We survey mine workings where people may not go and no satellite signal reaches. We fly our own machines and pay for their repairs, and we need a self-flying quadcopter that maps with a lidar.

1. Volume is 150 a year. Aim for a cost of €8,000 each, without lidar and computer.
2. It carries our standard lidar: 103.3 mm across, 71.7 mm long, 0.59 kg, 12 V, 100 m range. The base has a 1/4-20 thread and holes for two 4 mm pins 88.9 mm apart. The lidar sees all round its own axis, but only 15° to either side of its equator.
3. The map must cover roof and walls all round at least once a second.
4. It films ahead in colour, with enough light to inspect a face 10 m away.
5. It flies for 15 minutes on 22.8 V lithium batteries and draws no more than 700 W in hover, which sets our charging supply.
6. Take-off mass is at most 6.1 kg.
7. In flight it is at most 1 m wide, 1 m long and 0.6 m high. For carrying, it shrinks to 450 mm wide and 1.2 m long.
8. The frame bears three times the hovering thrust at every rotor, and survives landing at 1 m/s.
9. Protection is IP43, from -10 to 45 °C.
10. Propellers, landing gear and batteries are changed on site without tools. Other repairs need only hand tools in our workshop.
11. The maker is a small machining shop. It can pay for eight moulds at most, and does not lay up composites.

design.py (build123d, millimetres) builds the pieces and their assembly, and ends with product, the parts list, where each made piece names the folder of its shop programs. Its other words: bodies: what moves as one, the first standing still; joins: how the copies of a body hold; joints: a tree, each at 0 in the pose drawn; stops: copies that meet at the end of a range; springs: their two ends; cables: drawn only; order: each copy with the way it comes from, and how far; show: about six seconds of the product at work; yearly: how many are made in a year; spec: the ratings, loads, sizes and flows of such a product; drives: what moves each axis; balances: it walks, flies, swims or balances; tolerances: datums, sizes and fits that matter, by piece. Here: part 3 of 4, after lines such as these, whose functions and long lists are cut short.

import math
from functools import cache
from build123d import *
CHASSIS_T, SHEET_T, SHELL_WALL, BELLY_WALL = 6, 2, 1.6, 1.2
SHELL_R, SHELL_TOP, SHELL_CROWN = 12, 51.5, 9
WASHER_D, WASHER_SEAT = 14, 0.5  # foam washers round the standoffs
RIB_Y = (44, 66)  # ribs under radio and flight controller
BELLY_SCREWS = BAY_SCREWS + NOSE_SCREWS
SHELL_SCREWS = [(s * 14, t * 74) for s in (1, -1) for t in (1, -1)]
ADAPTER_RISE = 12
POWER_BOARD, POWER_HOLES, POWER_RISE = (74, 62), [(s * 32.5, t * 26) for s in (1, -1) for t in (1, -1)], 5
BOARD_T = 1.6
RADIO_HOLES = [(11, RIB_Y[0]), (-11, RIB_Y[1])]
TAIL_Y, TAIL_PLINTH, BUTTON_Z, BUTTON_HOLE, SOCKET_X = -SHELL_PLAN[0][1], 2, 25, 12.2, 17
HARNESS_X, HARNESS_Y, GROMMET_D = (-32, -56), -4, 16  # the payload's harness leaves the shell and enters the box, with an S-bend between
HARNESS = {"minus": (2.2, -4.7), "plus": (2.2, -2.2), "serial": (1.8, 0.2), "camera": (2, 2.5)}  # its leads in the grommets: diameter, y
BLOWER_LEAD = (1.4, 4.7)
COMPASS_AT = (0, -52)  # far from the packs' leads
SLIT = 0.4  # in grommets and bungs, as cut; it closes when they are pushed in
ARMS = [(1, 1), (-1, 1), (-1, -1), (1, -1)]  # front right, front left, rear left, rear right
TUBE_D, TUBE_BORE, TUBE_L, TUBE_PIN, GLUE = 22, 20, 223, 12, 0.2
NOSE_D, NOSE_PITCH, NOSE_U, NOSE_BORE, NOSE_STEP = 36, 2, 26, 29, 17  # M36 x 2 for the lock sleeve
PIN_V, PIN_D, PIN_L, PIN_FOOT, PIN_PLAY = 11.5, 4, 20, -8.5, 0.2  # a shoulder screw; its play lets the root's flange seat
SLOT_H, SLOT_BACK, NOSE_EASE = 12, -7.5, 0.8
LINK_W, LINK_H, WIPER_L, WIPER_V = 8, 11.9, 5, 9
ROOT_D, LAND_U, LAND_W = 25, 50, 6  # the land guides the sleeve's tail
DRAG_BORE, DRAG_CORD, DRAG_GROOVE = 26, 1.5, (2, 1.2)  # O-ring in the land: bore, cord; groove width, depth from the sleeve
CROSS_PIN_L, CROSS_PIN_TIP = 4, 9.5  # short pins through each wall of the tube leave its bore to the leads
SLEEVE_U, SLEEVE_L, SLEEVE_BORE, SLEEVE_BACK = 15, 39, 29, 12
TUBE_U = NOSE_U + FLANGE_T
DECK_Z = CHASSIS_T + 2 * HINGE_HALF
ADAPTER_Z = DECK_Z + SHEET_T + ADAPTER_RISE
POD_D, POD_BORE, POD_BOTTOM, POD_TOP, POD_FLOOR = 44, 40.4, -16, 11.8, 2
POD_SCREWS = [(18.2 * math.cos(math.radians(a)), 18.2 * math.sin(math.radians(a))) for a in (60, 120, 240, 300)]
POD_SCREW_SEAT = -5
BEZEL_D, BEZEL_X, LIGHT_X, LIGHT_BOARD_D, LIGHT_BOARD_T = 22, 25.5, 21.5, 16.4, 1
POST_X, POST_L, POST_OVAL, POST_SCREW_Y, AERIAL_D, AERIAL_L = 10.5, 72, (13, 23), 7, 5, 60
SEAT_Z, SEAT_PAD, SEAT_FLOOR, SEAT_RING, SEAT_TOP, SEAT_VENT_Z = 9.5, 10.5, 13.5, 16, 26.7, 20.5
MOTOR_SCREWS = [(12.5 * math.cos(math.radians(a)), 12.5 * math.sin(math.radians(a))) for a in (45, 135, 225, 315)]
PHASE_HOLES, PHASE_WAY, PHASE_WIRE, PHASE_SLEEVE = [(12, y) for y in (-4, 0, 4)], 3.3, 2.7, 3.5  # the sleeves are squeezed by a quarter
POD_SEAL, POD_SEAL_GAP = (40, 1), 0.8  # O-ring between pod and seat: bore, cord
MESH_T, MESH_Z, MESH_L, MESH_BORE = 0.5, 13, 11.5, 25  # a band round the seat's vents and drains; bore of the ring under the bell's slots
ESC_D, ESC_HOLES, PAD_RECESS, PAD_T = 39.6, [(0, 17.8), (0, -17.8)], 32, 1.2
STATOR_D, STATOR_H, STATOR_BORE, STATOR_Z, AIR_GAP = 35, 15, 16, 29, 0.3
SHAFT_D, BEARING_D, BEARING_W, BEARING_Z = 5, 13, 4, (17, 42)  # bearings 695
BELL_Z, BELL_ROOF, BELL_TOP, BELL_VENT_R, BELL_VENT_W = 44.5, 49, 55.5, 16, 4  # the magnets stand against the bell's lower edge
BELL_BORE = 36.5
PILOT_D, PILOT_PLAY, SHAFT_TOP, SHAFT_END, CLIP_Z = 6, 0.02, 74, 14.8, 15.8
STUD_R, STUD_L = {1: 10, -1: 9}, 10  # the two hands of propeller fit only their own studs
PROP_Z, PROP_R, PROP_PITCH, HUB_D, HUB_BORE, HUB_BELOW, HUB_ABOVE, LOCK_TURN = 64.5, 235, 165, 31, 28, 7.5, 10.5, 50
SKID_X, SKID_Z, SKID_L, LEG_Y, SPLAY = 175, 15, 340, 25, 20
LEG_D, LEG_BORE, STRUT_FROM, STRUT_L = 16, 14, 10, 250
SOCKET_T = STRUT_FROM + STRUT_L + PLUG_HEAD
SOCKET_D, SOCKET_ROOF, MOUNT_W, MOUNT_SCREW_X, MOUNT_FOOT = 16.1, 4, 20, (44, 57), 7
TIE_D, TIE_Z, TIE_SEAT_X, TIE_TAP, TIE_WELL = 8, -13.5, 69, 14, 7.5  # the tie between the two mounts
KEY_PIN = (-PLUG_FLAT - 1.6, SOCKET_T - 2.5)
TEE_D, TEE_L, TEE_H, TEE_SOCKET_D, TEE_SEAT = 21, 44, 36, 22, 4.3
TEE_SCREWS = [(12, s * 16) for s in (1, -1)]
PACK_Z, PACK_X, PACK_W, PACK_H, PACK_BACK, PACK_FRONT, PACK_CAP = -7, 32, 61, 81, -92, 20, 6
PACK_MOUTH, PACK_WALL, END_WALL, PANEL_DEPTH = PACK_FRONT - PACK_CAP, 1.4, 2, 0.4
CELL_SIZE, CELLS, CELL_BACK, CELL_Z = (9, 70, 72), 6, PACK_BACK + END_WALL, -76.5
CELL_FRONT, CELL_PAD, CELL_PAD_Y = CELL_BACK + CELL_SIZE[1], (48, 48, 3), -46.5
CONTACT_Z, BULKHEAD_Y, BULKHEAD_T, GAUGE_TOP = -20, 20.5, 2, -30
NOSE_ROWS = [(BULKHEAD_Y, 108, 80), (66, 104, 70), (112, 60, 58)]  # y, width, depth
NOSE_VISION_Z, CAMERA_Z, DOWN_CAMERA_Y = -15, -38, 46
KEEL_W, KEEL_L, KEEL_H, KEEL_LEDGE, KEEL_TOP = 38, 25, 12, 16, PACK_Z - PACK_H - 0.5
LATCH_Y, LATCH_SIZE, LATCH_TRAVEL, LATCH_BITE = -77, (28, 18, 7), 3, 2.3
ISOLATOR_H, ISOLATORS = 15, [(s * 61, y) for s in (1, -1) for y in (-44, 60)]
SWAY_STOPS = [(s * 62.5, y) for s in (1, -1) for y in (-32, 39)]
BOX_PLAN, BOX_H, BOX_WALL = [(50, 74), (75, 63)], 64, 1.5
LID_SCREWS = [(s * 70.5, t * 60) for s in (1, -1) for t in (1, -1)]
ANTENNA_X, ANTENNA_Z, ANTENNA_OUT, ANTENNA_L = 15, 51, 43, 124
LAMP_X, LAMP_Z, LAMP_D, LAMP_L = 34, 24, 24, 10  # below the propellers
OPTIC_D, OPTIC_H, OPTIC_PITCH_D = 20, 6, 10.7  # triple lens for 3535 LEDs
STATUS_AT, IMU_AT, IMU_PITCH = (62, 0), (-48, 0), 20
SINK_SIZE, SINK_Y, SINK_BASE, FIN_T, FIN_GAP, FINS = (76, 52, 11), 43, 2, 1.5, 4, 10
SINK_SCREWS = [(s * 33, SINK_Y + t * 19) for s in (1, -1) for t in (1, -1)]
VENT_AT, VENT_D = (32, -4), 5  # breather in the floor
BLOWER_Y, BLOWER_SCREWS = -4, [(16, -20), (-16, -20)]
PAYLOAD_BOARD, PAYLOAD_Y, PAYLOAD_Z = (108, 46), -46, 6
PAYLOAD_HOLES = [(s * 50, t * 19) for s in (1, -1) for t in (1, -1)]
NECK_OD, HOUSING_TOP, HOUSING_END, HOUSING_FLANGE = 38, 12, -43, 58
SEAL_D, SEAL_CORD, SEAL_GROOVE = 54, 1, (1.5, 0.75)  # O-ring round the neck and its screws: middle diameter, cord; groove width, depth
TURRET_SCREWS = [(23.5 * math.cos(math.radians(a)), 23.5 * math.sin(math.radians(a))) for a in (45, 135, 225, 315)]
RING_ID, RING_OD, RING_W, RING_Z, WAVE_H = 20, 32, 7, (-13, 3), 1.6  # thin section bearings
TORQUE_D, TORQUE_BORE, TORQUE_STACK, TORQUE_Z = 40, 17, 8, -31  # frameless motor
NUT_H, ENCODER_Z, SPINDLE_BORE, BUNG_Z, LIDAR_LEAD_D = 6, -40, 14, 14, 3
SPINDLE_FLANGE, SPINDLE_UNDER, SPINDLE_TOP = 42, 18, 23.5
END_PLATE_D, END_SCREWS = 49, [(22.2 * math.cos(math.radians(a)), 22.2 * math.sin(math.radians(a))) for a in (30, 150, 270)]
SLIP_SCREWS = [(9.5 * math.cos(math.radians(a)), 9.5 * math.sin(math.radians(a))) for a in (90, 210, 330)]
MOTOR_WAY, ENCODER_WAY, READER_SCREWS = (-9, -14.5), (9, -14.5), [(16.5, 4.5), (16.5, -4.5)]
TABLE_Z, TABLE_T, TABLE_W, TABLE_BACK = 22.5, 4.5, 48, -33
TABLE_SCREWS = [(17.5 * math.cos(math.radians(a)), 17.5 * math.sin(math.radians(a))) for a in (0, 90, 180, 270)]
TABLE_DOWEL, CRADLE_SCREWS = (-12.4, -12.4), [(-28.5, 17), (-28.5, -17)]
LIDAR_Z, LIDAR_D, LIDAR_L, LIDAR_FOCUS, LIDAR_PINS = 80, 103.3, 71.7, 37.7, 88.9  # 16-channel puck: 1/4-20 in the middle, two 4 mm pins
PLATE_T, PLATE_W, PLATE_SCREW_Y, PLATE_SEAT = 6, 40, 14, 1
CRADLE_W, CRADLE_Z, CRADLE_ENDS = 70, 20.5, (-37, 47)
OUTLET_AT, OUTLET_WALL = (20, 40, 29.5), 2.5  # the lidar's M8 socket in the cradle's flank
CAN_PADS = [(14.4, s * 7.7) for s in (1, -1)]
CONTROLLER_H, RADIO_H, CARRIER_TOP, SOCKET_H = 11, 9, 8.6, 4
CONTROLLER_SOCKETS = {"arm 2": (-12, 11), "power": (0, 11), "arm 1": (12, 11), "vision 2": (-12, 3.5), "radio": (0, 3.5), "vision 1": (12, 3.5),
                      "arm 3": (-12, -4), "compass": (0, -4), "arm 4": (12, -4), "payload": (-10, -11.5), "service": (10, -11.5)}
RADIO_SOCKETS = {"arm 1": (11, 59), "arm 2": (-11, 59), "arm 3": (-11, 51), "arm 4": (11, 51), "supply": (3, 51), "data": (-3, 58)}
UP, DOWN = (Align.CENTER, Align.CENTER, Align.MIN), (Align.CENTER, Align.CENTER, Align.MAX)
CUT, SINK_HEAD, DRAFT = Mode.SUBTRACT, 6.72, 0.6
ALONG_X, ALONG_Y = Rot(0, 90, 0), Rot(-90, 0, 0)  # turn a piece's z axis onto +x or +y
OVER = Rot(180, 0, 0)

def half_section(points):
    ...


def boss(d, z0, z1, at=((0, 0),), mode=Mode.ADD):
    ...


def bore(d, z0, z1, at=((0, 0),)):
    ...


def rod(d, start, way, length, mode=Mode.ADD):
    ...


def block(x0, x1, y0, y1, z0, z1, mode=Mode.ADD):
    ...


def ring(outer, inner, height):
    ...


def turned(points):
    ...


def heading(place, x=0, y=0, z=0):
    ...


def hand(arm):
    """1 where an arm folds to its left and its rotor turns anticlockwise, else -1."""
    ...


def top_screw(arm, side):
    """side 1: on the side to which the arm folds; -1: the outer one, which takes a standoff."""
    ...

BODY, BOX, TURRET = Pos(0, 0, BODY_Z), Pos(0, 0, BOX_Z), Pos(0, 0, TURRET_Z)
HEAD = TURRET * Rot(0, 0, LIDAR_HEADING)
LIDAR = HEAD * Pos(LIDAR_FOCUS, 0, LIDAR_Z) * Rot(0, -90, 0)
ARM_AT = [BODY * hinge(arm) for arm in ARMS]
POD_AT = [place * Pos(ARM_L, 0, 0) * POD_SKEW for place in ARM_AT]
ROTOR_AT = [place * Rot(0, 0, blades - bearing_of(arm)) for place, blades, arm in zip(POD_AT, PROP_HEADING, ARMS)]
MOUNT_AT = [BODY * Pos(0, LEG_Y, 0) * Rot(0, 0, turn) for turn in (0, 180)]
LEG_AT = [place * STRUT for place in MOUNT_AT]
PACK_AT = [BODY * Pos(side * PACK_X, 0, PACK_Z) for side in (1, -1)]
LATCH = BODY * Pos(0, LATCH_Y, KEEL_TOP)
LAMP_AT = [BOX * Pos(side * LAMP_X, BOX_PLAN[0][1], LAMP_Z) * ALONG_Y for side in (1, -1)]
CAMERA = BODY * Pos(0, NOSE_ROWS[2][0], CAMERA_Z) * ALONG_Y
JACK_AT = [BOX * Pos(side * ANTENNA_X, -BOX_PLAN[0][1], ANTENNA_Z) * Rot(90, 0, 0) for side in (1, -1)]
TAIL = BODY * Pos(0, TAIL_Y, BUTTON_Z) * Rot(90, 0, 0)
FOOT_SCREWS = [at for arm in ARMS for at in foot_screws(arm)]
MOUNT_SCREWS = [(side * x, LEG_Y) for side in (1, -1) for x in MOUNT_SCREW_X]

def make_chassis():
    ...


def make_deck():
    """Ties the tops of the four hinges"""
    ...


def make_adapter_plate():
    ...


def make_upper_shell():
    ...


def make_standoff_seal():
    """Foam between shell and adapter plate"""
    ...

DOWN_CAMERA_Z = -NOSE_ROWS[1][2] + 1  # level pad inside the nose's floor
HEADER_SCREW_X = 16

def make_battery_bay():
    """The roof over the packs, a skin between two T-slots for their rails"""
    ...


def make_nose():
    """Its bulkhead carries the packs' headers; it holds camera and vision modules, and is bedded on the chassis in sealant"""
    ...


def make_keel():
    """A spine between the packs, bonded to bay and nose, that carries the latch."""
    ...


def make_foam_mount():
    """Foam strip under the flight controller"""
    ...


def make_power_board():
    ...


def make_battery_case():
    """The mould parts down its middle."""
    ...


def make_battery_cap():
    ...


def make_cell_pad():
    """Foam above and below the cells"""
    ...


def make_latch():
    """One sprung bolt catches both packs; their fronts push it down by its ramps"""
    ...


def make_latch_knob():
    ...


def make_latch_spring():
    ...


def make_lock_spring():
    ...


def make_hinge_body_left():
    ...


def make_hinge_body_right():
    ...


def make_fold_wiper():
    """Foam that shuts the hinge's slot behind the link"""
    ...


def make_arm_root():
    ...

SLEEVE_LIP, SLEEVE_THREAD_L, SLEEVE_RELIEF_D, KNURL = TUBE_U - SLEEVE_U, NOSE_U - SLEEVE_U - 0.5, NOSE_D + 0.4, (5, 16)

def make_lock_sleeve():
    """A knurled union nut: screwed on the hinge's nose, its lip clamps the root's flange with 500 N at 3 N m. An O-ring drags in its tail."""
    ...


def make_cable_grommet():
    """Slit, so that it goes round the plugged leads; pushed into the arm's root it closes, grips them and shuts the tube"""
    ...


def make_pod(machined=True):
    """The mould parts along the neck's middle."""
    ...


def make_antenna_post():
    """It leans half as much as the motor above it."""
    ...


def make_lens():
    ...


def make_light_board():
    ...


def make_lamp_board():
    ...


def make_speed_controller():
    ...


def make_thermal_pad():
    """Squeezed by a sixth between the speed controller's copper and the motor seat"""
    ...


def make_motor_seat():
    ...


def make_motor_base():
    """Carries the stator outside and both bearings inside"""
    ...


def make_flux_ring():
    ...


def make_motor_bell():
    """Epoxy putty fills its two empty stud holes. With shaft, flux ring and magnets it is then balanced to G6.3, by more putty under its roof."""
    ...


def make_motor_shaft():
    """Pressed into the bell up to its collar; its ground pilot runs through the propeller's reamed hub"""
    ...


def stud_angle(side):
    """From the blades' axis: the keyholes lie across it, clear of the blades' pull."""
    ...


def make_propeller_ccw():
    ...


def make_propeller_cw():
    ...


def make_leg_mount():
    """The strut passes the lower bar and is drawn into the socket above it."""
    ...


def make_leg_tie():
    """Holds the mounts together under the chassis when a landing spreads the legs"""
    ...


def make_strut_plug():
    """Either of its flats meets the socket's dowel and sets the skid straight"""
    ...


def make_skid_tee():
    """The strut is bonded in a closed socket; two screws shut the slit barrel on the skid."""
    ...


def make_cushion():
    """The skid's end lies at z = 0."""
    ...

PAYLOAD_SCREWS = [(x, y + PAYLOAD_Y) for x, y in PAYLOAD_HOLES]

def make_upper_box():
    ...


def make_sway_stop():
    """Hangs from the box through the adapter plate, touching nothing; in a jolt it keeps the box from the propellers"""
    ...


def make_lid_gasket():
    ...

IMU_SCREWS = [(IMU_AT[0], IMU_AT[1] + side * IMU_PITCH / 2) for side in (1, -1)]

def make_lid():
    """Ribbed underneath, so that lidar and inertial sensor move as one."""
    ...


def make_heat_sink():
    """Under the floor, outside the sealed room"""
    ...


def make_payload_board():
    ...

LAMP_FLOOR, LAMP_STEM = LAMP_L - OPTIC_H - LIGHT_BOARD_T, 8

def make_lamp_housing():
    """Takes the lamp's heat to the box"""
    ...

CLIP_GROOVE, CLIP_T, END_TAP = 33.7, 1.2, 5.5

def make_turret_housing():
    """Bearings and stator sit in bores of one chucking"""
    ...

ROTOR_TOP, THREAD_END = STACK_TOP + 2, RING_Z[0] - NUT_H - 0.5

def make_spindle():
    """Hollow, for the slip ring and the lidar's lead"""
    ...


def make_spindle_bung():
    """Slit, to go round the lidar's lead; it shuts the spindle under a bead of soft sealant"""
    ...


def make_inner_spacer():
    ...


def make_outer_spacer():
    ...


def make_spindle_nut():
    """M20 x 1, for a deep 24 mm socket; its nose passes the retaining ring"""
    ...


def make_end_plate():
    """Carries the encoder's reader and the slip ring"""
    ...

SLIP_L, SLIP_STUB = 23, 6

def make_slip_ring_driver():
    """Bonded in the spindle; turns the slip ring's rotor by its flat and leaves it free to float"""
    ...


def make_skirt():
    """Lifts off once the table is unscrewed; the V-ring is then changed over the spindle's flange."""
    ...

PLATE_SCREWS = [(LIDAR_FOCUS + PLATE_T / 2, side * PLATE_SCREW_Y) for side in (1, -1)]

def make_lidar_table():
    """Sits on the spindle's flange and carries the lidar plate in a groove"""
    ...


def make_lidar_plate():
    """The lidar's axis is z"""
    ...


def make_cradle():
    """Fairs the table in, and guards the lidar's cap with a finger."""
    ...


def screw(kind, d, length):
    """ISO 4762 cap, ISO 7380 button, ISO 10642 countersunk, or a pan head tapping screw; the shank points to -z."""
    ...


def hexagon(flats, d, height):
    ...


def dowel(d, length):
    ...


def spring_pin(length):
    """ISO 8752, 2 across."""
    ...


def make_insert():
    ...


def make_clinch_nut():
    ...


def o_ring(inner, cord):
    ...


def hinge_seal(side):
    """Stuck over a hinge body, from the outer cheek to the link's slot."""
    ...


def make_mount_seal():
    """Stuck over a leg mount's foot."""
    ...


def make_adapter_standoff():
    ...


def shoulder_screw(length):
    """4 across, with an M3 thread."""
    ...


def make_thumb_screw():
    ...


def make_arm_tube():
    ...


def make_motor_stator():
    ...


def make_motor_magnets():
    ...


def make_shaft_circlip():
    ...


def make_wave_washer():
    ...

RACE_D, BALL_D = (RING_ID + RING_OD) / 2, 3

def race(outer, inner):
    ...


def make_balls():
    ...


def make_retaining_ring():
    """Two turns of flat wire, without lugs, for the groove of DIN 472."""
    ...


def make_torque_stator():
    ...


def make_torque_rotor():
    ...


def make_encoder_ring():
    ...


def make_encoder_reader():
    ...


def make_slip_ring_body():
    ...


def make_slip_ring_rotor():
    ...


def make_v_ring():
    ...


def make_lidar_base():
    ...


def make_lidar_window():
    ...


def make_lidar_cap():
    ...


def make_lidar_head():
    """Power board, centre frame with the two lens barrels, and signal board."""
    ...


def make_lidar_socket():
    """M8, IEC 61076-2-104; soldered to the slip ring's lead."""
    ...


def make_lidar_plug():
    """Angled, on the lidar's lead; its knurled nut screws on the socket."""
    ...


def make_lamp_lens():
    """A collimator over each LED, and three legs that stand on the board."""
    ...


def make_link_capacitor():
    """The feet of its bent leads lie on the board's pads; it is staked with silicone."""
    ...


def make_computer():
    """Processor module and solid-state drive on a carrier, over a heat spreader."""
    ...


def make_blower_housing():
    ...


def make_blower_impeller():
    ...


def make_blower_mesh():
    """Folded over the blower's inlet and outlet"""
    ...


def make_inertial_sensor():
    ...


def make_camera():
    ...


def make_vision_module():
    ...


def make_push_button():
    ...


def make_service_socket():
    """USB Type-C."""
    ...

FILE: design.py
def make_port_cap():
    with BuildPart() as cap:
        with BuildSketch():
            RectangleRounded(9, 16, 2)
        extrude(amount=1.2)
        with BuildSketch():
            SlotOverall(8.54, 2.76, rotation=90)
        extrude(amount=-4)
    return cap.part


def make_antenna_jack():
    """RP-SMA, 1/4-36."""
    with BuildPart() as jack:
        boss(6.35, -BOX_WALL, 11)
        boss(9, -BOX_WALL - 2, -BOX_WALL)
        boss(4, -BOX_WALL - 8, -BOX_WALL - 2)
    return jack.part


def make_antenna_base():
    with BuildPart() as base:
        boss(10, 6, ANTENNA_OUT)
        rod(10.4, (-5, 0, ANTENNA_OUT), (1, 0, 0), 10)
        bore(6.35, 6, 11)
        block(-6, 6, -8, -4, ANTENNA_OUT - 5, ANTENNA_OUT + 8, CUT)
    return base.part


def make_antenna_whip():
    with BuildPart() as whip:
        with Locations(Pos(0, -4, ANTENNA_OUT) * ALONG_Y):
            Cone(3.6, 4.2, ANTENNA_L - 4, align=DOWN)
        fillet(whip.edges().group_by(Axis.Y)[0], 2.5)
    return whip.part


def make_isolator():
    return turned([(0, 5), (1.5, 5), (1.5, 0), (5, 0), (5, 2), (4.2, 5), (4.2, ISOLATOR_H - 5), (5, ISOLATOR_H - 2), (5, ISOLATOR_H), (1.5, ISOLATOR_H),
                   (1.5, ISOLATOR_H - 5.5), (0, ISOLATOR_H - 5.5)])


def grommet(panel, *leads):
    """Its skin is pierced for a row of leads and slit to the rim, so that it goes round them after their plugs have passed the hole."""
    r = GROMMET_D / 2
    with BuildPart() as part:
        revolve(half_section([(0, 0), (r - 2, 0), (r - 2, 2), (r + 1.2, 2), (r + 2, 1.2), (r + 2, 0), (r, 0), (r, -panel), (r + 2, -panel), (r + 2, -panel - 1.2),
                              (r + 1.2, -panel - 2), (r - 2, -panel - 2), (r - 2, -panel), (0, -panel)]), Axis.Z)
        for d, y in leads:
            bore(d, -panel, 0, [(0, y)])
        block(-0.05, 0.05, -GROMMET_D, leads[-1][1], -panel - 2, 2, CUT)
    return part.part


def make_vent():
    r = VENT_D / 2
    return turned([(0, -2), (4, -2), (4, 0), (r, 0), (r, BOX_WALL), (r + 0.35, BOX_WALL), (r - 0.2, BOX_WALL + 1.5), (r - 0.7, BOX_WALL + 1.5), (r - 0.7, -1), (0, -1)])


def make_lead_bush():
    with BuildPart() as bush:
        revolve(half_section([(2, -0.8), (3.2, -0.8), (3.2, 0), (2.5, 0), (2.5, SHEET_T), (2.82, SHEET_T), (2.4, SHEET_T + 0.7), (2, SHEET_T + 0.7)]), Axis.Z)
        block(-SLIT / 2, SLIT / 2, 0, 4, -1, 2 * SHEET_T, CUT)
    return bush.part


def make_flight_controller():
    with BuildPart() as controller:
        with BuildSketch():
            RectangleRounded(36, 32, 3)
        extrude(amount=CONTROLLER_H)
        chamfer(controller.edges().group_by(Axis.Z)[-1], 1)
        with Locations(*[(x, y, CONTROLLER_H) for x, y in CONTROLLER_SOCKETS.values()]):
            Box(8, 4, SOCKET_H, align=DOWN, mode=CUT)
    return controller.part


def make_radio():
    with BuildPart() as radio:
        block(-15, 15, RIB_Y[0] - 4, RIB_Y[1] + 4, 0, 2)
        block(-15, 15, RIB_Y[0] + 3.5, RIB_Y[1] - 3.5, 2, RADIO_H - 2)
        boss(3.5, 2, RADIO_H, RADIO_SOCKETS.values())
        bore(3.4, 0, 2, RADIO_HOLES)
    return radio.part


def make_compass():
    with BuildPart() as compass:
        block(-12.5, 12.5, -12.5, 12.5, -4, 0)
        block(-15, 15, -15, 15, -6, -4)
    return compass.part


def make_cell_stack():
    thick, length, height = CELL_SIZE
    with BuildPart() as cells:
        with BuildSketch(Plane.XY.offset(CELL_Z)):
            with Locations((0, CELL_BACK + length / 2)):
                with GridLocations(thick, 0, CELLS, 1):
                    RectangleRounded(thick - 0.4, length, 2)
                Rectangle(thick * (CELLS - 1), length - 8)
        extrude(amount=height)
    return cells.part


def make_protection_board():
    with BuildPart() as board:
        block(-24, 24, CELL_FRONT, CELL_FRONT + 2, -72, GAUGE_TOP)
        for x in (-16, -6, 4, 14):
            block(x, x + 6, CELL_FRONT + 2, CELL_FRONT + 3.5, GAUGE_TOP - 14, GAUGE_TOP - 7)
        block(-6, 6, CELL_FRONT + 2, CELL_FRONT + 3.2, -60, -50)
    return board.part


BLADE_X = (-9, -6, -3, 3, 6, 9)


def make_pack_socket():
    with BuildPart() as socket:
        block(-11, 11, PACK_FRONT - 10, PACK_FRONT, CONTACT_Z - 4, CONTACT_Z + 4)
        block(-11, 11, PACK_FRONT - 10, PACK_FRONT - END_WALL, CONTACT_Z - 6, CONTACT_Z + 6)
        for x in BLADE_X:
            block(x - 0.4, x + 0.4, PACK_FRONT - 7.5, PACK_FRONT, CONTACT_Z - 2.7, CONTACT_Z + 2.7, CUT)
    return socket.part


def make_blade_header():
    back = BULKHEAD_Y + BULKHEAD_T
    with BuildPart() as header:
        block(-19, 19, back, back + 6, CONTACT_Z - 5, CONTACT_Z + 5)
        block(-10.7, 10.7, BULKHEAD_Y, back, CONTACT_Z - 3.2, CONTACT_Z + 3.2)
        for x in BLADE_X:
            block(x - 0.4, x + 0.4, PACK_FRONT - 7, BULKHEAD_Y, CONTACT_Z - 2.5, CONTACT_Z + 2.5)
        for x in (-HEADER_SCREW_X, HEADER_SCREW_X):
            rod(3, (x, back, CONTACT_Z), (0, 1, 0), 6, CUT)
    return header.part


# Where the copies stand

def placed(piece, places):
    return [place * piece for place in places]


def each(places, *offsets):
    return [place * offset for place in places for offset in offsets]


def holes(points, z, turn=Rot()):
    return [Pos(x, y, z) * turn for x, y in points]


def handed(places, side):
    return [place for place, arm in zip(places, ARMS) if hand(arm) == side]


STUD_AT = [place * Rot(0, 0, stud_angle(hand(arm))) for place, arm in zip(ROTOR_AT, ARMS)]
BELL_AT = [place * Rot(0, 0, 0 if hand(arm) == 1 else 90) for place, arm in zip(STUD_AT, ARMS)]
ESC_AT = each(POD_AT, Pos(0, 0, SEAT_Z) * OVER)
LIGHT_AT = each(POD_AT, Pos(LIGHT_X, 0, 0) * ALONG_X)
LENS_AT = each(POD_AT, Pos(BEZEL_X, 0, 0) * ALONG_X)
POWER_AT = BODY * Pos(0, 0, CHASSIS_T + POWER_RISE)
CONTROLLER_AT = BODY * Pos(0, -sum(RIB_Y) / 2, CHASSIS_T + 3)
COMPASS = BODY * Pos(*COMPASS_AT, SHELL_TOP - SHELL_WALL)
VISION_AT = [BODY * Pos(0, NOSE_ROWS[2][0] - BELLY_WALL, NOSE_VISION_Z) * ALONG_Y, BODY * Pos(0, DOWN_CAMERA_Y, DOWN_CAMERA_Z) * OVER]
BUTTON_AT, STATUS = TAIL * Pos(0, 0, TAIL_PLINTH), TURRET * Pos(*STATUS_AT, SHEET_T)
PAYLOAD_AT, COMPUTER, BLOWER = BOX * Pos(0, PAYLOAD_Y, PAYLOAD_Z), BOX * Pos(0, SINK_Y, BOX_WALL), BOX * Pos(0, BLOWER_Y, 0)
END_PLATE, READER = TURRET * Pos(0, 0, HOUSING_END - SHEET_T), TURRET * Pos(0, 0, HOUSING_END)
SLIP_ROTOR = HEAD * Pos(0, 0, HOUSING_END - SHEET_T)
PLATE = HEAD * Pos(LIDAR_FOCUS, 0, LIDAR_Z) * Plane.YZ.location
OUTLET = HEAD * Pos(*OUTLET_AT) * ALONG_Y

CROSS_PINS = [Rot(turn, 0, 0) * Pos(0, CROSS_PIN_TIP, 0) * ALONG_Y for turn in (0, 180)]
INNER_TOPS, OUTER_TOPS = ([top_screw(arm, side) for arm in ARMS] for side in (1, -1))

if __name__ == "__main__":
    m3x6, m3x10, m25x6 = screw("button", 3, 6), screw("button", 3, 10), screw("button", 2.5, 6)
    sunk_m3x8 = screw("countersunk", 3, 8)
    lens, push_button, cross_pin = make_lens(), make_push_button(), spring_pin(CROSS_PIN_L)
    assembly = Compound(children=[
        BODY * make_chassis(),  # Chassis-1
        BODY * make_battery_bay(),  # Battery bay-1
        BODY * make_nose(),  # Nose-1
        BODY * make_keel(),  # Keel-1
        BODY * make_upper_shell(),  # Upper shell-1
        BODY * Pos(0, 0, DECK_Z) * make_deck(),  # Deck-1
        BODY * Pos(0, 0, ADAPTER_Z) * make_adapter_plate(),  # Adapter plate-1
        *placed(make_standoff_seal(), each([BODY], *holes(OUTER_TOPS, SHELL_TOP - WASHER_SEAT))),  # Standoff seal
        *placed(make_insert(), each([BODY], *holes(BELLY_SCREWS, 0))),  # Insert
        *placed(m3x10, each([BODY], *holes(BELLY_SCREWS, CHASSIS_T))),  # Belly screw, nylon patch
        *placed(m3x6, each([BODY], *holes(INNER_TOPS, DECK_Z + SHEET_T))),  # Deck screw, thread lock
        *placed(make_adapter_standoff(), each([BODY], *holes(OUTER_TOPS, DECK_Z + SHEET_T))),  # Adapter standoff, thread lock
        *placed(m3x6, each([BODY], *holes(OUTER_TOPS, ADAPTER_Z + SHEET_T))),  # Adapter screw, thread lock
        *placed(make_clinch_nut(), each([BODY], *holes(SHELL_SCREWS, DECK_Z, OVER))),  # Clinch nut
        *placed(m3x6, each([BODY], *holes(SHELL_SCREWS, DECK_Z + SHEET_T + 2.5))),  # Shell screw, thread lock
        POWER_AT * make_power_board(),  # Power board-1
        *placed(ring(6, 3.2, POWER_RISE), each([BODY], *holes(POWER_HOLES, CHASSIS_T))),  # Board spacer
        *placed(m3x10, each([POWER_AT], *holes(POWER_HOLES, BOARD_T))),  # Power board screw, thread lock
        CONTROLLER_AT * make_flight_controller(),  # Flight controller-1
        *placed(make_foam_mount(), [BODY * Pos(0, -y, CHASSIS_T) for y in RIB_Y]),  # Foam mount
        BODY * Pos(0, 0, CHASSIS_T) * make_radio(),  # Radio-1
        *placed(m3x6, each([BODY], *holes(RADIO_HOLES, CHASSIS_T + 2))),  # Radio screw, thread lock
        COMPASS * make_compass(),  # Compass-1
        *placed(make_vision_module(), VISION_AT),  # Vision module
        BUTTON_AT * push_button,  # Power button-1
        STATUS * push_button,  # Status button-1
        *placed(hexagon(14, 12, 2), [TAIL * Pos(0, 0, -SHELL_WALL) * OVER, STATUS * Pos(0, 0, -SHEET_T) * OVER, CAMERA]),  # Panel nut
        TAIL * Pos(SOCKET_X, 0, 0) * make_service_socket(),  # Service socket-1
        TAIL * Pos(SOCKET_X, 0, 1) * make_port_cap(),  # Port cap-1
        CAMERA * make_camera(),  # Camera-1
        BODY * Pos(HARNESS_X[0], HARNESS_Y, SHELL_TOP) * grommet(SHELL_WALL, *HARNESS.values()),  # Shell grommet-1
        BOX * Pos(HARNESS_X[1], HARNESS_Y, BOX_WALL) * grommet(BOX_WALL, *HARNESS.values(), BLOWER_LEAD),  # Box grommet-1

        *placed(make_battery_case(), PACK_AT),  # Battery case
        *placed(make_battery_cap(), PACK_AT),  # Battery cap
        *placed(make_cell_stack(), PACK_AT),  # Battery cells
        *placed(make_cell_pad(), each(PACK_AT, Pos(0, CELL_PAD_Y, CELL_Z) * OVER, Pos(0, CELL_PAD_Y, CELL_Z + CELL_SIZE[2]))),  # Cell pad
        *placed(make_protection_board(), PACK_AT),  # Protection board
        *placed(make_pack_socket(), PACK_AT),  # Pack socket
        *placed(make_blade_header(), PACK_AT),  # Pack header
        *placed(m3x6, each(PACK_AT, *[Pos(side * HEADER_SCREW_X, BULKHEAD_Y, CONTACT_Z) * Rot(90, 0, 0) for side in (1, -1)])),  # Header screw, nylon patch
        LATCH * make_latch(),  # Latch-1
        LATCH * make_latch_knob(),  # Latch knob-1
        LATCH * Pos(0, 0, -LATCH_SIZE[2] - LATCH_TRAVEL) * make_latch_spring(),  # Latch spring-1
        LATCH * Pos(0, 0, -KEEL_H - 2) * OVER * screw("tapping", 2.2, 6.5),  # Knob screw-1

        *placed(make_hinge_body_left(), handed(ARM_AT, 1)),  # Hinge body left
        *placed(make_hinge_body_right(), handed(ARM_AT, -1)),  # Hinge body right
        *placed(screw("countersunk", 3, 12), each([BODY], *holes(FOOT_SCREWS, 0, OVER))),  # Hinge screw, thread lock
        *placed(shoulder_screw(PIN_L), [place * Pos(0, hand(arm) * PIN_V, PIN_FOOT) for place, arm in zip(ARM_AT, ARMS)]),  # Hinge pin, thread lock
        *placed(hinge_seal(1), handed(ARM_AT, 1)),  # Hinge seal left
        *placed(hinge_seal(-1), handed(ARM_AT, -1)),  # Hinge seal right
        *placed(make_fold_wiper(), [place * Rot(-90 * hand(arm), 0, 0) * Pos(SLOT_BACK, 0, WIPER_V) for place, arm in zip(ARM_AT, ARMS)]),  # Fold wiper
        *placed(make_arm_root(), [place * Rot(90 - 90 * hand(arm), 0, 0) for place, arm in zip(ARM_AT, ARMS)]),  # Arm root
        *placed(make_cable_grommet(), each(ARM_AT, Pos(NOSE_U + 0.5, 0, 0) * Plane.YZ.location)),  # Cable grommet
        *placed(make_lock_sleeve(), each(ARM_AT, Pos(SLEEVE_U, 0, 0) * ALONG_X)),  # Lock sleeve
        *placed(o_ring(DRAG_BORE, DRAG_CORD), each(ARM_AT, Pos(LAND_U, 0, 0) * ALONG_X)),  # Drag ring
        *placed(make_arm_tube(), each(ARM_AT, Pos(TUBE_U, 0, 0) * ALONG_X)),  # Arm tube
        *placed(cross_pin, each(each(ARM_AT, Pos(TUBE_U + TUBE_PIN, 0, 0)), *CROSS_PINS)),  # Root pin
        *placed(cross_pin, each(each(ARM_AT, Pos(TUBE_U + TUBE_L - TUBE_PIN, 0, 0)), *CROSS_PINS)),  # Pod pin
        *placed(make_pod(), POD_AT),  # Pod
        *placed(make_antenna_post(), each(POD_AT, Pos(POST_X, 0, POD_BOTTOM))),  # Antenna post
        *placed(dowel(AERIAL_D, AERIAL_L), each(POD_AT, Pos(POST_X, 0, POD_BOTTOM + POD_FLOOR - AERIAL_L))),  # Link antenna
        *placed(screw("tapping", 2.2, 9.5), each(POD_AT, *holes([(POST_X, POST_SCREW_Y), (POST_X, -POST_SCREW_Y)], POD_BOTTOM + POD_FLOOR))),  # Post screw
        *placed(make_light_board(), LIGHT_AT),  # Light board
        *placed(lens, LENS_AT[:2]),  # Red lens
        *placed(lens, LENS_AT[2:]),  # Green lens
        *placed(screw("cap", 2.5, 20), each(POD_AT, *holes(POD_SCREWS, POD_SCREW_SEAT, OVER))),  # Pod screw, thread lock
        *placed(make_speed_controller(), ESC_AT),  # Speed controller
        *placed(screw("cap", 2, 6), each(ESC_AT, *holes(ESC_HOLES, BOARD_T))),  # Controller screw, thread lock
        *placed(make_link_capacitor(), each(ESC_AT, *holes(CAN_PADS, BOARD_T))),  # Link capacitor
        *placed(o_ring(*POD_SEAL), each(POD_AT, Pos(0, 0, POD_TOP + POD_SEAL_GAP / 2))),  # Pod O-ring
        *placed(make_thermal_pad(), each(POD_AT, Pos(0, 0, SEAT_Z))),  # Thermal pad

        *placed(make_motor_seat(), POD_AT),  # Motor seat
        *placed(ring(POD_D + 0.06 + 2 * MESH_T, POD_D + 0.06, MESH_L), each(POD_AT, Pos(0, 0, MESH_Z))),  # Seat mesh
        *placed(sunk_m3x8, each(POD_AT, *holes(MOTOR_SCREWS, SEAT_PAD, OVER))),  # Motor screw, thread lock
        *placed(make_motor_base(), POD_AT),  # Motor base
        *placed(ring(PHASE_SLEEVE, PHASE_WIRE, 14), each(POD_AT, *holes(PHASE_HOLES, SEAT_PAD))),  # Phase sleeve
        *placed(make_motor_stator(), each(POD_AT, Pos(0, 0, STATOR_Z))),  # Motor stator
        *placed(ring(BEARING_D, 8.1, BEARING_W), each(POD_AT, *[Pos(0, 0, z) for z in BEARING_Z])),  # Motor bearing outer
        *placed(ring(7.6, SHAFT_D, BEARING_W), each(POD_AT, *[Pos(0, 0, z) for z in BEARING_Z])),  # Motor bearing inner
        *placed(make_motor_shaft(), BELL_AT),  # Motor shaft
        *placed(make_motor_bell(), BELL_AT),  # Motor bell
        *placed(ring(BELL_BORE - 0.2, MESH_BORE, MESH_T), each(BELL_AT, Pos(0, 0, BELL_ROOF - MESH_T))),  # Bell mesh
        *placed(make_flux_ring(), BELL_AT),  # Flux ring
        *placed(make_motor_magnets(), each(BELL_AT, Pos(0, 0, STATOR_Z - 0.5))),  # Motor magnets
        *placed(ring(7, SHAFT_D, 0.5), each(BELL_AT, Pos(0, 0, BEARING_Z[0] - 0.5))),  # Shaft shim
        *placed(make_shaft_circlip(), each(BELL_AT, Pos(0, 0, CLIP_Z + 0.05))),  # Shaft circlip
        *placed(shoulder_screw(STUD_L), [place * Pos(side * STUD_R[hand(arm)], 0, BELL_TOP) for place, arm in zip(STUD_AT, ARMS) for side in (1, -1)]),  # Lock stud, thread lock
        *placed(make_lock_spring(), each(ROTOR_AT, Pos(0, 0, BELL_TOP))),  # Lock spring
        *placed(make_propeller_ccw(), each(handed(ROTOR_AT, 1), Pos(0, 0, PROP_Z))),  # Propeller CCW
        *placed(make_propeller_cw(), each(handed(ROTOR_AT, -1), Pos(0, 0, PROP_Z))),  # Propeller CW

        *placed(make_leg_mount(), MOUNT_AT),  # Leg mount
        *placed(screw("cap", 4, 12), each([BODY], *holes(MOUNT_SCREWS, CHASSIS_T + MOUNT_FOOT))),  # Mount screw, thread lock
        *placed(make_mount_seal(), MOUNT_AT),  # Mount seal
        BODY * Pos(0, LEG_Y, TIE_Z) * ALONG_X * make_leg_tie(),  # Leg tie-1
        *placed(screw("cap", 4, 16), each(MOUNT_AT, Pos(TIE_SEAT_X, 0, TIE_Z) * ALONG_X)),  # Tie screw, thread lock
        *placed(dowel(3, MOUNT_W), each(LEG_AT, Pos(KEY_PIN[0], -MOUNT_W / 2, KEY_PIN[1]) * ALONG_Y)),  # Key pin
        *placed(ring(10, 5.3, 0.5), each(LEG_AT, Pos(0, 0, SOCKET_T + SOCKET_ROOF))),  # Spring washer
        *placed(make_thumb_screw(), each(LEG_AT, Pos(0, 0, SOCKET_T + SOCKET_ROOF + 0.5))),  # Thumb screw
        *placed(make_strut_plug(), each(LEG_AT, Pos(0, 0, SOCKET_T))),  # Strut plug
        *placed(ring(LEG_D, LEG_BORE, STRUT_L), each(LEG_AT, Pos(0, 0, STRUT_FROM))),  # Strut
        *placed(ring(LEG_D, LEG_BORE, SKID_L), each(LEG_AT, Pos(0, -SKID_L / 2, 0) * ALONG_Y)),  # Skid
        *placed(make_skid_tee(), LEG_AT),  # Skid tee
        *placed(screw("cap", 3, 12), each(LEG_AT, *holes(TEE_SCREWS, TEE_SEAT))),  # Tee screw, thread lock
        *placed(hexagon(5.5, 3, 2.4), each(LEG_AT, *holes(TEE_SCREWS, -TEE_SEAT, Rot(180, 0, 30)))),  # Tee nut
        *placed(make_cushion(), each(LEG_AT, *[Rot(0, 0, turn) * Pos(0, SKID_L / 2, 0) * ALONG_Y for turn in (0, 180)])),  # Cushion

        BOX * make_upper_box(),  # Upper box-1
        BOX * Pos(0, 0, BOX_H) * make_lid_gasket(),  # Lid gasket-1
        TURRET * make_lid(),  # Lid-1
        *placed(m3x10, each([TURRET], *holes(LID_SCREWS, SHEET_T))),  # Lid screw, thread lock
        *placed(make_isolator(), each([BOX], *holes(ISOLATORS, -ISOLATOR_H))),  # Isolator
        *placed(m3x6, each([BODY], *holes(ISOLATORS, ADAPTER_Z, OVER)) + each([BOX], *holes(ISOLATORS, BOX_WALL))),  # Isolator screw, thread lock
        *placed(make_sway_stop(), each([BOX], *holes(SWAY_STOPS, 0))),  # Sway stop
        *placed(m3x6, each([BOX], *holes(SWAY_STOPS, BOX_WALL))),  # Stop screw, thread lock
        BOX * Pos(*VENT_AT, 0) * make_vent(),  # Vent-1
        COMPUTER * make_computer(),  # Computer-1
        BOX * Pos(0, SINK_Y, 0) * OVER * make_heat_sink(),  # Heat sink-1
        *placed(m3x10, each([BOX], *holes(SINK_SCREWS, -SINK_BASE, OVER))),  # Sink screw, thread lock
        BLOWER * make_blower_housing(),  # Blower housing-1
        BLOWER * make_blower_impeller(),  # Blower wheel-1
        BLOWER * make_blower_mesh(),  # Blower mesh-1
        *placed(m3x6, each([BOX], *holes(BLOWER_SCREWS, BOX_WALL))),  # Blower screw, nylon patch
        PAYLOAD_AT * make_payload_board(),  # Payload board-1
        *placed(ring(4.2, 3, PAYLOAD_Z), each([BOX], *holes(PAYLOAD_SCREWS, 0))),  # Board standoff
        *placed(m3x6, each([PAYLOAD_AT], *holes(PAYLOAD_HOLES, BOARD_T))),  # Payload board screw, thread lock
        *placed(make_lamp_housing(), LAMP_AT),  # Lamp housing
        *placed(make_lamp_board(), each(LAMP_AT, Pos(0, 0, LAMP_FLOOR))),  # Lamp board
        *placed(make_lamp_lens(), each(LAMP_AT, Pos(0, 0, LAMP_L - OPTIC_H))),  # Lamp lens
        *placed(hexagon(14, 10, 3), each(LAMP_AT, Pos(0, 0, -BOX_WALL) * OVER)),  # Lamp nut
        *placed(make_antenna_jack(), JACK_AT),  # Antenna jack
        *placed(hexagon(7.9, 6.35, 1.8), JACK_AT),  # Jack nut
        *placed(make_antenna_base(), JACK_AT),  # Antenna base
        *placed(make_antenna_whip(), JACK_AT),  # Antenna whip
        TURRET * Pos(*IMU_AT, 0) * make_inertial_sensor(),  # Inertial sensor-1
        *placed(ring(7, 3.2, 0.5), each([TURRET], *holes(IMU_SCREWS, SHEET_T))),  # Sealing washer
        *placed(m3x6, each([TURRET], *holes(IMU_SCREWS, SHEET_T + 0.5))),  # Sensor screw, thread lock

        TURRET * make_turret_housing(),  # Turret housing-1
        TURRET * Pos(0, 0, SEAL_CORD / 2 - SEAL_GROOVE[1]) * o_ring(SEAL_D - SEAL_CORD, SEAL_CORD),  # Turret O-ring-1
        *placed(m3x6, each([TURRET], *holes(TURRET_SCREWS, SHEET_T))),  # Turret screw, thread lock
        *placed(race(RING_OD, RACE_D + 1.8), [TURRET * Pos(0, 0, z) for z in RING_Z]),  # Turret bearing outer
        *placed(race(RACE_D - 1.8, RING_ID), [HEAD * Pos(0, 0, z) for z in RING_Z]),  # Turret bearing inner
        *placed(make_balls(), [TURRET * Pos(0, 0, z) for z in RING_Z]),  # Turret bearing balls
        HEAD * Pos(0, 0, RING_Z[0] + RING_W) * make_inner_spacer(),  # Inner spacer-1
        TURRET * Pos(0, 0, RING_Z[0] + RING_W + WAVE_H) * make_outer_spacer(),  # Outer spacer-1
        TURRET * Pos(0, 0, RING_Z[0] + RING_W) * make_wave_washer(),  # Wave washer-1
        TURRET * Pos(0, 0, RING_Z[0] - CLIP_T) * make_retaining_ring(),  # Retaining ring-1
        HEAD * make_spindle(),  # Spindle-1
        HEAD * Pos(0, 0, BUNG_Z) * make_spindle_bung(),  # Spindle bung-1
        HEAD * Pos(0, 0, RING_Z[0] - NUT_H) * make_spindle_nut(),  # Spindle nut, thread lock-1
        TURRET * Pos(0, 0, TORQUE_Z) * make_torque_stator(),  # Turret stator-1
        HEAD * Pos(0, 0, TORQUE_Z) * make_torque_rotor(),  # Turret rotor-1
        HEAD * Pos(0, 0, ENCODER_Z) * make_encoder_ring(),  # Encoder ring-1
        READER * make_encoder_reader(),  # Encoder reader-1
        END_PLATE * make_end_plate(),  # End plate-1
        *placed(make_lead_bush(), each([END_PLATE], *holes([MOTOR_WAY, ENCODER_WAY], 0))),  # Lead bush
        END_PLATE * make_slip_ring_body(),  # Slip ring body-1
        SLIP_ROTOR * make_slip_ring_rotor(),  # Slip ring rotor-1
        SLIP_ROTOR * Pos(0, 0, SLIP_L + 1) * make_slip_ring_driver(),  # Slip ring driver-1
        *placed(m25x6, each([END_PLATE], *holes(END_SCREWS, 0, OVER))),  # End screw, thread lock
        *placed(m25x6, each([END_PLATE], *holes(READER_SCREWS, 0, OVER))),  # Reader screw, nylon patch
        *placed(screw("cap", 2, 4), each([END_PLATE], *holes(SLIP_SCREWS, -2, OVER))),  # Slip ring screw, nylon patch
        HEAD * Pos(0, 0, HOUSING_TOP) * make_v_ring(),  # V-ring-1
        HEAD * make_skirt(),  # Skirt-1
        HEAD * Pos(0, 0, TABLE_Z) * make_lidar_table(),  # Lidar table-1
        HEAD * Pos(*TABLE_DOWEL, SPINDLE_UNDER + 0.5) * dowel(3, 8),  # Table dowel-1
        *placed(sunk_m3x8, each([HEAD], *holes(TABLE_SCREWS, TABLE_Z + TABLE_T))),  # Table screw, thread lock
        HEAD * make_cradle(),  # Cradle-1
        *placed(m3x6, each([HEAD], *holes(CRADLE_SCREWS, CRADLE_Z, OVER))),  # Cradle screw, thread lock
        OUTLET * make_lidar_socket(),  # Lidar socket-1
        OUTLET * Pos(0, 0, -OUTLET_WALL) * OVER * hexagon(10, 8, 2),  # Socket nut-1
        OUTLET * make_lidar_plug(),  # Lidar plug-1
        PLATE * make_lidar_plate(),  # Lidar plate-1
        *placed(m3x10, each([HEAD], *holes(PLATE_SCREWS, TABLE_Z, OVER))),  # Plate screw, thread lock
        PLATE * Pos(0, -LIDAR_PINS / 2, -5) * dowel(4, 10),  # Locating pin-1
        PLATE * Pos(0, LIDAR_PINS / 2, -5) * dowel(4, 10),  # Locating pin-2
        PLATE * Pos(0, 0, PLATE_T) * screw("button", 6.35, 12.7),  # Lidar screw, thread lock-1
        LIDAR * make_lidar_base(),  # Lidar base-1
        LIDAR * make_lidar_window(),  # Lidar window-1
        LIDAR * make_lidar_cap(),  # Lidar cap-1
        LIDAR * make_lidar_head(),  # Lidar head-1
    ])


# The product

def made(name, material, finish, **more):
    return {name: {"folder": name.split(",")[0].lower().replace(" ", "_"), "material": material, "finish": finish, **more}}


def standard(size, *names, finish="stainless steel"):
    return {name: {"bought": size, "finish": finish} for name in names}


def unit(name, sold_as, material, finish, grams, *threads, **more):
    return {name: {"bought": sold_as, "material": material, "finish": finish, "grams": grams, **({"threads": list(threads)} if threads else {}), **more}}


def thread(male, d, pitch, start, end, at=(0, 0)):
    return {"male": male, "d": d, "pitch": pitch, "from": [*at, start], "to": [*at, end]}


def copies(name, count, link=1):
    """The names of a link's copies, where every link has so many."""
    return [f"{name}-{(link - 1) * count + k + 1}" for k in range(count)]


def put(names, place, way, travel, **more):
    return {"put": [names] if isinstance(names, str) else names, "from": list(heading(place, *way)), "travel": travel, **more}


def group(name, first, *steps):
    return {"group": name, "steps": [{"put": [first]}, *steps]}


def pivot(name, on, moves, place, axis, **more):
    return {"name": name, "type": "hinge", "on": on, "moves": moves, "at": list(place.position), "axis": list(heading(place, *axis)), **more}


X, Y, Z, BACK_Y, BELOW = (1, 0, 0), (0, 1, 0), (0, 0, 1), (0, -1, 0), (0, 0, -1)
ALUMINIUM, NYLON = "aluminium 6061-T6", "PA12"
LOCKED, PATCHED = ", thread lock", ", nylon patch"  # patched screws go into plastics, which a liquid might craze
SILVER, BLACK_ANODISED, BOX_ANODISED = "anodised aluminium", "#202026 anodised aluminium", "#dcdaf0 anodised aluminium"
PALE, GREY, BLACK = "#d9dae2 plastic", "#a4a5b2 plastic", "black plastic"
LINKS, SIDES = (1, 2, 3, 4), (1, 2)
HINGE_BODIES = ["Hinge body left-1", "Hinge body right-1", "Hinge body left-2", "Hinge body right-2"]
HINGE_SEALS = [name.replace("body", "seal") for name in HINGE_BODIES]
PROPELLERS = ["Propeller CCW-1", "Propeller CW-1", "Propeller CCW-2", "Propeller CW-2"]
INSERTS = copies("Insert", len(BELLY_SCREWS))
LENSES = copies("Red lens", 2) + copies("Green lens", 2)
MOTOR_SET = "frameless brushless outrunner motor 35 x 15, sealed windings, 12N14P, N42SH, 330 rpm/V, 25.2 V 500 W"
TORQUE_MOTOR = "frameless torque motor 40 x 8, 12 V, 0.1 N m, 0.28 N m peak"
ENCODER = "absolute magnetic ring encoder 29 mm, 17 bit, 3.3 V"
SLIP_RING = "capsule slip ring 12.4 mm, 12 ways of 2 A, Ethernet"
LIDAR_UNIT = "16-channel lidar puck with its spin motor and encoder, 100 m, 12 V 8 W"
BLOWER_UNIT = "blower fan 40 x 40 x 10 with sealed brushless motor, 12 V 1 W"
BATTERY = "6S LiPo battery 22.8 V 5.8 Ah with protection board and thermistor"
WHIP = "hinged dipole antenna 2.4 GHz, RP-SMA"
TURRET_BEARING = "thin section bearing 20 x 32 x 7, radial, 2.3 kN"
GROMMET = "blind rubber grommet for a 16 mm hole, 1.5 mm panel, slit"
TAPE = "closed-cell foam tape 1 x 3, self-adhesive"
MESH = "stainless woven mesh, 0.6 openings, 0.25 wire"
BUTTON = "lit push button 12 mm, IP67, 24 V 2 A"
NOSE_THREAD = {"male": True, "d": NOSE_D, "pitch": NOSE_PITCH, "from": [NOSE_U, 0, 0], "to": [NOSE_STEP, 0, 0]}

PIECES = {
    **made("Chassis", ALUMINIUM, BLACK_ANODISED),
    **made("Deck", ALUMINIUM, BLACK_ANODISED),
    **made("Adapter plate", ALUMINIUM, BLACK_ANODISED),
    **made("Battery bay", NYLON, PALE),
    **made("Nose", NYLON, PALE),
    **made("Keel", NYLON, PALE),
    **made("Upper shell", NYLON, GREY),
    **made("Standoff seal", "foam", "dark grey foam"),  # closed cells
    **made("Foam mount", "foam", "dark grey foam"),
    **made("Power board", "FR4", "green plastic"),
    **made("Battery case", "PC-ABS V0", "#ececf4 plastic"),
    **made("Battery cap", "PC-ABS V0", "#ececf4 plastic"),
    **made("Cell pad", "foam", "dark grey foam"),
    **made("Latch", NYLON, PALE),
    **made("Latch knob", NYLON, PALE),
    **made("Latch spring", "stainless steel 304", "stainless steel"),
    **made("Hinge body left", ALUMINIUM, SILVER, threads=[NOSE_THREAD]),
    **made("Hinge body right", ALUMINIUM, SILVER, threads=[NOSE_THREAD]),
    **made("Fold wiper", "foam", "dark grey foam"),
    **made("Arm root", ALUMINIUM, SILVER),
    **made("Lock sleeve", ALUMINIUM, "#a9aab6 anodised aluminium", threads=[thread(False, NOSE_D, NOSE_PITCH, 0, SLEEVE_THREAD_L)]),
    **made("Cable grommet", "silicone", "black rubber"),
    **made("Pod", "PA6-GF30", "#b9bac4 plastic"),
    **made("Antenna post", NYLON, "#b4b8c8 plastic"),
    **made("Light board", "FR4", "white plastic"),
    **made("Red lens", "PC", "#ff3a30 plastic", folder="lens"),
    **made("Green lens", "PC", "#20e878 plastic", folder="lens"),
    **made("Speed controller", "FR4", "green plastic"),
    **made("Thermal pad", "silicone", "grey rubber"),
    **made("Motor seat", ALUMINIUM, SILVER),
    **made("Motor base", ALUMINIUM, SILVER),
    **made("Motor bell", ALUMINIUM, SILVER),
    **made("Motor shaft", "stainless steel 303", "stainless steel"),
    **made("Flux ring", "free-cutting steel 11SMnPb30", "nickel"),
    **made("Lock spring", "stainless steel 304", "stainless steel"),
    **made("Propeller CCW", "PA6-GF30", "#85878a plastic"),
    **made("Propeller CW", "PA6-GF30", "#85878a plastic"),
    **made("Leg mount", ALUMINIUM, SILVER),
    **made("Leg tie", ALUMINIUM, SILVER),
    **made("Strut plug", ALUMINIUM, SILVER),
    **made("Skid tee", NYLON, "#303036 plastic"),
    **made("Cushion", "rubber EPDM", "#cfd0da rubber"),
    **made("Upper box", ALUMINIUM, BOX_ANODISED),
    **made("Lid", ALUMINIUM, BLACK_ANODISED),

    **made("Lid gasket", "foam", "dark grey foam"),  # closed cells
    **made("Sway stop", ALUMINIUM, BLACK_ANODISED),
    **made("Heat sink", ALUMINIUM, BLACK_ANODISED),
    **made("Payload board", "FR4", "green plastic"),
    **made("Lamp housing", ALUMINIUM, BLACK_ANODISED),
    **made("Lamp board", "FR4", "white plastic"),
    **made("Turret housing", ALUMINIUM, BLACK_ANODISED),
    **made("Spindle", ALUMINIUM, SILVER, threads=[thread(True, RING_ID, 1, THREAD_END, RING_Z[0] - 1)]),
    **made("Spindle nut" + LOCKED, ALUMINIUM, SILVER, threads=[thread(False, RING_ID, 1, 0, NUT_H)]),
    **made("Spindle bung", "silicone", "black rubber"),
    **made("Inner spacer", ALUMINIUM, "aluminium"),
    **made("Outer spacer", ALUMINIUM, "aluminium"),
    **made("End plate", ALUMINIUM, "aluminium"),
    **made("Slip ring driver", NYLON, PALE),
    **made("Skirt", "PC", "#24242a plastic"),
    **made("Lidar table", ALUMINIUM, SILVER),
    **made("Lidar plate", ALUMINIUM, SILVER),
    **made("Cradle", NYLON, "#b8bccc plastic"),

    **standard("ISO7380 M3x6", "Header screw" + PATCHED, "Blower screw" + PATCHED,
               *[name + " screw" + LOCKED for name in ("Deck", "Adapter", "Shell", "Radio", "Isolator", "Stop", "Payload board", "Sensor", "Turret", "Cradle")]),
    **standard("ISO7380 M3x10", "Belly screw" + PATCHED, *[name + " screw" + LOCKED for name in ("Power board", "Lid", "Sink", "Plate")]),
    **standard("ISO7380 M2.5x6", "End screw" + LOCKED, "Reader screw" + PATCHED),
    **standard("ISO4762 M2x4", "Slip ring screw" + PATCHED),
    **standard("ISO10642 M3x8", "Motor screw" + LOCKED, "Table screw" + LOCKED),
    **standard("ISO10642 M3x12", "Hinge screw" + LOCKED),
    **standard("ISO4762 M2x6", "Controller screw" + LOCKED),
    **standard("ISO4762 M2.5x20", "Pod screw" + LOCKED),
    **standard("ISO4762 M3x12", "Tee screw" + LOCKED),
    **standard("ISO4762 M4x12", "Mount screw" + LOCKED),
    **standard("ISO4762 M4x16", "Tie screw" + LOCKED),
    **standard("TAPPING 2.2x6.5", "Knob screw"),
    **standard("TAPPING 2.2x9.5", "Post screw"),
    **standard("CLINCH M3", "Clinch nut"),
    **standard("DIN137 M5", "Spring washer"),
    **standard("NYLON M3", "Sealing washer", finish=BLACK),
    **standard("ORING 53x1", "Turret O-ring", finish="black rubber"),
    **standard("ORING 40x1", "Pod O-ring", finish="black rubber"),
    **standard("ORING 26x1.5", "Drag ring", finish="black rubber"),
    **standard("ISO4032 M3", "Tee nut"),
    **standard("ISO2338 3x20", "Key pin"),
    **standard("ISO2338 3x8", "Table dowel"),
    **standard("ISO2338 4x10", "Locating pin"),
    **standard("INSERT M3x4", "Insert", finish="brass"),
    **standard("STANDOFF M3x6", "Board standoff"),
    **standard("BEARING 695", "Motor bearing outer", "Motor bearing inner"),
    **unit("Root pin", "slotted spring pin ISO 8752 2 x 4", "stainless steel", "stainless steel", 0.06),
    **unit("Pod pin", "slotted spring pin ISO 8752 2 x 4", "stainless steel", "stainless steel", 0.06),
    **unit("Board spacer", "aluminium round spacer M3 x 5, plain, outside 6", "aluminium", "aluminium", 0.3),
    **unit("Adapter standoff" + LOCKED, "male-female hexagon standoff M3 x 12 + 6, 5.5 across flats", "stainless steel", "stainless steel", 2.4,
           thread(True, 3, 0.5, 0, -6), thread(False, 3, 0.5, ADAPTER_RISE, ADAPTER_RISE - 6)),
    **unit("Panel nut", "thin panel nut M12x1, hexagon 14, 2 thick, brass", "brass", "nickel", 1.1, thread(False, 12, 1, 0, 2)),
    **unit("Lamp nut", "thin panel nut M10x1, hexagon 14, 3 thick, brass", "brass", "nickel", 2.3, thread(False, 10, 1, 0, 3)),
    **unit("Jack nut", "thin panel nut 1/4-36, hexagon 7.9, 1.8 thick, brass", "brass", "nickel", 0.4, thread(False, 6.35, 0.706, 0, 1.8)),
    **unit("Socket nut", "thin panel nut M8x0.5, hexagon 10, 2 thick, brass", "brass", "nickel", 0.6, thread(False, 8, 0.5, 0, 2)),
    **unit("Hinge pin" + LOCKED, "shoulder screw 4 x 20, M3", "stainless steel", "stainless steel", 3.1, thread(True, 3, 0.5, -1.5, -7)),
    **unit("Lock stud" + LOCKED, "shoulder screw 4 x 10, M3", "stainless steel", "stainless steel", 2.1, thread(True, 3, 0.5, -1.5, -7)),
    **unit("Thumb screw", "knurled thumb screw M5 x 12, head 20", "stainless steel in a nylon head", BLACK, 6, thread(True, 5, 0.8, 0, -12)),
    **unit("Lidar screw" + LOCKED, "button head screw 1/4-20 x 1/2", "stainless steel", "stainless steel", 4.4, thread(True, 6.35, 1.27, 0, -12.7)),
    **unit("Shaft shim", "shim ring 5 x 7 x 0.5", "stainless steel", "stainless steel", 0.07),
    **unit("Shaft circlip", "external circlip DIN 471 5 x 0.6", "stainless spring steel", "stainless steel", 0.08, flexible=True),
    **unit("Retaining ring", "spiral retaining ring without lugs, for a 32 mm bore, groove 33.7 x 1.3", "spring steel", "blackened steel", 2.1, flexible=True),
    **unit("Wave washer", "wave washer for a 32 mm bearing, 3 high free", "spring steel", "blackened steel", 0.7, flexible=True),
    **unit("Shell grommet", GROMMET + ", pierced for four leads", "rubber EPDM", "black rubber", 1.3, flexible=True),
    **unit("Box grommet", GROMMET + ", pierced for five leads", "rubber EPDM", "black rubber", 1.3, flexible=True),
    **unit("Hinge seal left", TAPE + ", cut to 56", "foam", "dark grey foam", 0.03),
    **unit("Hinge seal right", TAPE + ", cut to 56", "foam", "dark grey foam", 0.03),
    **unit("Mount seal", TAPE + ", cut to 36", "foam", "dark grey foam", 0.02),
    **unit("Port cap", "silicone dust cap for a USB-C panel socket", "silicone", "black rubber", 0.3),
    **unit("Vent", "snap-in membrane vent for a 5 mm hole", "PA6", BLACK, 0.1),
    **unit("Lead bush", "split nylon snap bush for a 5 mm hole, bore 4", "PA6", BLACK, 0.05),
    **unit("Phase sleeve", "silicone sleeve 3.5 x 2.7, cut to 14", "silicone", "black rubber", 0.06),
    **unit("Seat mesh", MESH + ", cut to 140 x 11.5", "stainless steel", "stainless steel", 1.4),
    **unit("Bell mesh", MESH + ", cut to a ring 36.3 x 25", "stainless steel", "stainless steel", 0.5),
    **unit("Blower mesh", MESH + ", cut to 34 x 46 and folded", "stainless steel", "stainless steel", 1.5),
    **unit("V-ring", "V-ring seal VA 22", "rubber NBR", "black rubber", 1.6),
    **unit("Isolator", "silicone vibration mount 10 x 15, two tapped holes M3", "silicone", "#f0f0f0 rubber", 3, thread(False, 3, 0.5, 0, 5),
           thread(False, 3, 0.5, ISOLATOR_H, ISOLATOR_H - 5.5)),
    **unit("Arm tube", "carbon tube 22 x 20, cut to 223 and cross-drilled", "carbon fibre", "#5a5b64 plastic", 23),
    **unit("Strut", "carbon tube 16 x 14, cut to 250", "carbon fibre", "#c4c5ce plastic", 18),
    **unit("Skid", "carbon tube 16 x 14, cut to 340", "carbon fibre", "#25252a plastic", 25),
    **unit("Turret bearing outer", TURRET_BEARING, "bearing steel", "ground steel", 9),
    **unit("Turret bearing inner", TURRET_BEARING, "bearing steel", "ground steel", 7.1),
    **unit("Turret bearing balls", TURRET_BEARING, "steel balls in a brass cage", "brass", 2),

    **unit("Motor stator", MOTOR_SET, "electrical steel and copper", "copper", 82),
    **unit("Motor magnets", MOTOR_SET, "neodymium", "nickel", 21),
    **unit("Link capacitor", "hybrid polymer capacitor 330 uF 35 V, 10 x 12.5, 4.6 A ripple at 125 C", "aluminium", "aluminium", 1.6),
    **unit("Turret stator", TORQUE_MOTOR, "electrical steel and copper", "copper", 60),
    **unit("Turret rotor", TORQUE_MOTOR, "steel and neodymium", "nickel", 22),
    **unit("Encoder ring", ENCODER, "stainless steel", "stainless steel", 9),
    **unit("Encoder reader", ENCODER, "FR4", "green plastic", 1.5, *[thread(False, 2.5, 0.45, 0, 4, at) for at in READER_SCREWS]),
    **unit("Slip ring body", SLIP_RING, "ABS", BLACK, 8),
    **unit("Slip ring rotor", SLIP_RING, "ABS", BLACK, 2),
    **unit("Lidar base", LIDAR_UNIT, "aluminium", "#eeeef4 paint", 230, thread(False, 6.35, 1.27, 0, 8)),
    **unit("Lidar window", LIDAR_UNIT, "PC", "#101014 plastic", 45),
    **unit("Lidar cap", LIDAR_UNIT, "aluminium", "#eeeef4 paint", 95),
    **unit("Lidar head", LIDAR_UNIT, "aluminium and FR4", "dark green plastic", 220),
    **unit("Lidar socket", "circular connector M8 A, 8 pins, panel, 30 V, 1.5 A", "brass", "nickel", 4, thread(True, 8, 0.5, -7, 0), thread(True, 8, 1, 8, 2)),
    **unit("Lidar plug", "circular cable plug M8 A, 8 pins, angled, shielded, 30 V, 1.5 A", "TPU and brass", BLACK, 6, thread(False, 8, 1, 3, 8)),
    **unit("Lamp lens", "triple collimator 20 mm for 3535 LEDs, 26 degrees", "PC", "clear", 1),
    **unit("Blower housing", BLOWER_UNIT, "PBT", BLACK, 8, *[thread(False, 3, 0.5, 0, -6, (x, y - BLOWER_Y)) for x, y in BLOWER_SCREWS]),
    **unit("Blower wheel", BLOWER_UNIT, "PBT", BLACK, 4),
    **unit("Battery cells", BATTERY, "lithium polymer", "aluminium", 579),
    **unit("Protection board", BATTERY, "FR4", "green plastic", 22),
    **unit("Pack socket", "blade battery socket, 6 ways, 60 A", "PA6", BLACK, 5),
    **unit("Pack header", "blade battery header, 6 ways, 60 A", "PA6", BLACK, 7,
           *[{**thread(False, 3, 0.5, 0, 0), "from": [x, BULKHEAD_Y + BULKHEAD_T, CONTACT_Z], "to": [x, BULKHEAD_Y + BULKHEAD_T + 6, CONTACT_Z]}
             for x in (-HEADER_SCREW_X, HEADER_SCREW_X)]),
